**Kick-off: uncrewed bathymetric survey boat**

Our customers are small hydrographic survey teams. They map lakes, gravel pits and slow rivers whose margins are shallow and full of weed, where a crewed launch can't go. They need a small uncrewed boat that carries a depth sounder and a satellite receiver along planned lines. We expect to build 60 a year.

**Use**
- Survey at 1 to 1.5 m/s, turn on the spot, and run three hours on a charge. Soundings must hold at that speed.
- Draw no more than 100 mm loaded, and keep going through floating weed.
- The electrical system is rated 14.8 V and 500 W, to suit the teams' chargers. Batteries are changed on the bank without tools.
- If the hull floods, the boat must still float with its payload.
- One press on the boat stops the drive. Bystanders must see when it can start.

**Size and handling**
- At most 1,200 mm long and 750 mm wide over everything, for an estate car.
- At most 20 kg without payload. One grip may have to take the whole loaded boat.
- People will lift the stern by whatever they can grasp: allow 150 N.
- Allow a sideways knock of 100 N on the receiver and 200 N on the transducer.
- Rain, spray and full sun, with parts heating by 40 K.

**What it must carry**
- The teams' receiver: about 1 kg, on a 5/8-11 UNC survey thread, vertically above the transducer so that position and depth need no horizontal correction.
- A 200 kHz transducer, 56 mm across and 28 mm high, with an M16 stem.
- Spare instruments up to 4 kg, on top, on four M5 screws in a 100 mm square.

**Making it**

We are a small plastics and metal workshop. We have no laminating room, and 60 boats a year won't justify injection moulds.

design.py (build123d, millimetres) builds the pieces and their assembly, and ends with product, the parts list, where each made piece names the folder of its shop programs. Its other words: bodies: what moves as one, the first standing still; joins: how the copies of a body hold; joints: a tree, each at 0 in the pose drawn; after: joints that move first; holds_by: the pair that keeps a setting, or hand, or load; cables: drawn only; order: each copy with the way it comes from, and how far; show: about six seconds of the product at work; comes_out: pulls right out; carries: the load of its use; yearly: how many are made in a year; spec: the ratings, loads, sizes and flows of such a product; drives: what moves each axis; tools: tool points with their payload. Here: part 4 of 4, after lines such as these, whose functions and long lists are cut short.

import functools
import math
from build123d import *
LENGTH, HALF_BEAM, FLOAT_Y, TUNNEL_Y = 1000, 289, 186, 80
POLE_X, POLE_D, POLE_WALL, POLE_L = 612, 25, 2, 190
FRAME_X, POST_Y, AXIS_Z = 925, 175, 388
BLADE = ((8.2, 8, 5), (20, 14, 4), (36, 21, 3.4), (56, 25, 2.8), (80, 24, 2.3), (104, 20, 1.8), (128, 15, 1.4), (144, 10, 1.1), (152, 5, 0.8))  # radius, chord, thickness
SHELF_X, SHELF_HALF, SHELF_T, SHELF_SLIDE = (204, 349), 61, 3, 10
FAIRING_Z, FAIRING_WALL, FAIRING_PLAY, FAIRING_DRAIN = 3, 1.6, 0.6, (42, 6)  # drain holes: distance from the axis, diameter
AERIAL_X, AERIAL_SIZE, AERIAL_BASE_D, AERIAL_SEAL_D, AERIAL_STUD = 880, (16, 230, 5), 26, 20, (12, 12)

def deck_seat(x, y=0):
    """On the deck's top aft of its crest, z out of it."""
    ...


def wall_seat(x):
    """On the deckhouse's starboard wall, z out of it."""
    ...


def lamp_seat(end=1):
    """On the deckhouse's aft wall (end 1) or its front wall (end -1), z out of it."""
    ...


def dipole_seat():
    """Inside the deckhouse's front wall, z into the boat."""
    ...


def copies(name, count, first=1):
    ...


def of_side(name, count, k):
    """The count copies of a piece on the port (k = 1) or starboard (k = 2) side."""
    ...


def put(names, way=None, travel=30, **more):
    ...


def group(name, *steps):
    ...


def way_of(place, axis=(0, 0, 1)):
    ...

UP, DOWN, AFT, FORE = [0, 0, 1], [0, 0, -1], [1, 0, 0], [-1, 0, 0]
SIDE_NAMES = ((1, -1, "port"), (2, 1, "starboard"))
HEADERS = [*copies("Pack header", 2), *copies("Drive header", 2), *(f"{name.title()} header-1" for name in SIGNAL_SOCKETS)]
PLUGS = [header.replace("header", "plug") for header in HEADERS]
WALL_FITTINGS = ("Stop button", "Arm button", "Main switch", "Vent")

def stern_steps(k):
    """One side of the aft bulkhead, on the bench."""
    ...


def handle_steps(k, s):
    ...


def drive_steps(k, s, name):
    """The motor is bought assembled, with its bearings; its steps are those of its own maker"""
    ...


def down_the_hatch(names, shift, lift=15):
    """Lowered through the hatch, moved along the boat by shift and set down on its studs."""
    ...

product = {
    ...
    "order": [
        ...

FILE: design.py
        group("stem", put("Transducer stem-1"), put("Transducer seal-1", DOWN), put("Transducer-1", DOWN, 50), put("Stem O-ring-1", UP)), put("@stem", DOWN, 150),
        put(copies("Stem screw", 4), UP, 60), put("Gland seal-1", UP, 60), put("Gland-1", UP, 60), put("Fairing-1", DOWN, 150),
        *(step for k in (1, 2) for step in (group(f"bow {k}", put(f"Fore bulkhead-{k}"), put(f"Bow foam-{k}", FORE), put(f"Side foam-{2 * k - 1}", AFT)), put(f"@bow {k}", UP, 220))),
        group("stern", put("Aft bulkhead-1"), put(copies("Web insert", 2), FORE), *stern_steps(1), *stern_steps(2)), put("@stern", UP, 220), put(copies("Web screw", 2), FORE),
        group("hatch frame", put("Hatch frame-1"), put(copies("Hatch nut", 2), DOWN), put("Link socket-1", FORE), put(["Link nut-1", *copies("Loop clip", 2)], AFT)),
        group("deck", put("Deck-1"), put("Frame bead-1", in_place="poured"), put("@hatch frame", DOWN, 200), *(step for k, s, _ in SIDE_NAMES for step in handle_steps(k, s)),
              put([f"{name} seal-1" for name in WALL_FITTINGS], way_of(wall_seat(0))), put([f"{name}-1" for name in WALL_FITTINGS], way_of(wall_seat(0)), 60),
              put([f"{name} nut-1" for name in WALL_FITTINGS], way_of(wall_seat(0), (0, 0, -1)), 50),
              *(step for k, e, _ in SIDE_NAMES for step in (
                  put(f"Armed lamp seal-{k}", way_of(lamp_seat(e))), put(f"Armed lamp-{k}", way_of(lamp_seat(e)), 60), put(f"Armed lamp nut-{k}", way_of(lamp_seat(e), (0, 0, -1))))),
              put("Aerial seal-1", UP), put("Telemetry aerial-1", way_of(deck_seat(AERIAL_X))), put("Aerial nut-1", way_of(deck_seat(AERIAL_X), (0, 0, -1))),
              put("Control aerial-1", way_of(dipole_seat())), put("Hatch gasket-1", UP)),
        put("@deck", UP, 280), put(["Seam bead-1", *copies("Post bead", 2)], in_place="poured"),
        # A draw cord is laid through each conduit, post and elbow as the frame goes on. It pulls the motor's lead in, contacts staggered; in service the old lead pulls the cord back.
        *(group(f"{name} corner", put(f"{name.title()} elbow-1"), put(of_side("Elbow insert", 2, k), AFT)) for k, _, name in SIDE_NAMES),
        group("frame", put("Crossbar-1"), *(put(f"@{name} corner", [0, s, 0], 60) for _, s, name in SIDE_NAMES)), put("@frame", UP, 60),
        *(step for k, s, name in SIDE_NAMES for step in drive_steps(k, s, name)), *(put(f"Elbow grommet-{k}", [0, s, 0]) for k, s, _ in SIDE_NAMES),
        group("controls", put("Control tray-1"), put(["Compass-1", "Damping pad-1", "Telemetry radio-1", "Control receiver-1"], UP), put("Autopilot-1", UP)),
        put("@controls", path=[[SHELF_SLIDE, 0, 0], [0, 0, 15], [150, 0, 0], [0, 0, 170]]), put(copies("Control tray washer", 2), UP, 170), put(copies("Control tray nut", 2), UP, 170),
        down_the_hatch("Pack stop-1", -25), put("Pack stop-2", UP, 170), put(copies("Pack stop washer", 4), UP, 170), put(copies("Pack stop nut", 4), UP, 170),
        down_the_hatch(copies("Speed controller", 2), 45), put(copies("Controller nut", 4), UP, 170), put(copies("Controller plug", 2), path=[[12, 0, 0], [0, 0, 40], [-70, 0, 0], [0, 0, 140]]),
        put("Echo sounder-1", UP, 170), put(copies("Sounder nut", 2), UP, 170), put(copies("Board pillar", 6), UP, 170),
        group("board", put("Power board-1"), put(HEADERS, UP), put("Cover spacer-5", UP), put("Spacer nut-1", DOWN)), put("@board", UP, 120),
        put([*copies("Cover spacer", 4), *copies("Board screw", 2)], UP, 120), put(PLUGS[2:], UP, 120), put("Board cover-1", UP, 90), put(copies("Cover screw", 5), UP, 90),
        put(copies("Battery", 2), UP, 170), put(copies("Battery strap", 2), in_place="tied"), put(PLUGS[:2], UP, 120), put("Link plug-1", path=[[-40, 0, 0], [0, 0, 50]]),
        group("lid box", put("Lid plate-1"), put(copies("Locator stud", 2), UP), put(copies("Payload bush", 4), DOWN), *(put(name, DOWN) for name in ("Lid core-1", "Pole block-1", "Lid skin-1"))),
        group("lid", put("Lid-1"), put("Lid bead-1", in_place="poured"), put("@lid box", DOWN), put(["Lid grommet-1", "Cable clip-1", *copies("Lid locator", 2)], DOWN),
              put("Pole foot-1", UP), put(copies("Pole washer", 4), DOWN), put(copies("Pole screw", 4), DOWN), put("Pole tube-1", UP, 40), put("Pole grommet-1", [0, 1, 0]), put("Pole head-1", UP, 40)),
        put("@lid", UP, 60), put(copies("Knob washer", 2), UP), put(copies("Knob", 2), UP, 40),
        put(["Receiver-1", "Receiver bumper-1", "Receiver radome-1"], UP, 40), put("Receiver whip-1", path=[[0, 0, -7], [0, -80, 0]]),
    ],
    "show": [
        {"move": {"port propeller": -1440, "starboard propeller": 1440}, "seconds": 2, "steady": True},
        {"move": {"port propeller": -2160, "starboard propeller": 720}, "seconds": 1.5},
        {"move": {"port propeller": -3240, "starboard propeller": 1800}, "seconds": 1.5, "steady": True},
        {"move": {"port propeller": -2880, "starboard propeller": 1440}, "seconds": 1},
    ],
    "carries": [{"on": ["Lid-1"], "newtons": 40}],
    "spec": {"grams": 15000, "volts": 14.8, "watts": 500, "size": [LENGTH, 2 * POST_Y + 2 * BLADE[-1][0], None],
             # Full thrust; the loaded boat carried by one handle; its stern lifted by the frame; a knock on the receiver, and on the transducer; the boat set down on a stone under the fairing.
             "loads": [*({"on": f"Motor mount-{k}", "newtons": 15, "way": FORE} for k in (1, 2)), *({"on": name, "newtons": 100, "way": UP} for name in copies("Handle lug", 4)),
                       {"on": "Crossbar-1", "newtons": 150, "way": UP}, {"on": "Receiver-1", "newtons": 100, "way": [0, 1, 0]}, {"on": "Transducer-1", "newtons": 200, "way": AFT},
                       {"on": "Fairing-1", "newtons": 170, "way": UP, "at": [POLE_X - 50, 0, FAIRING_Z]}]},
}
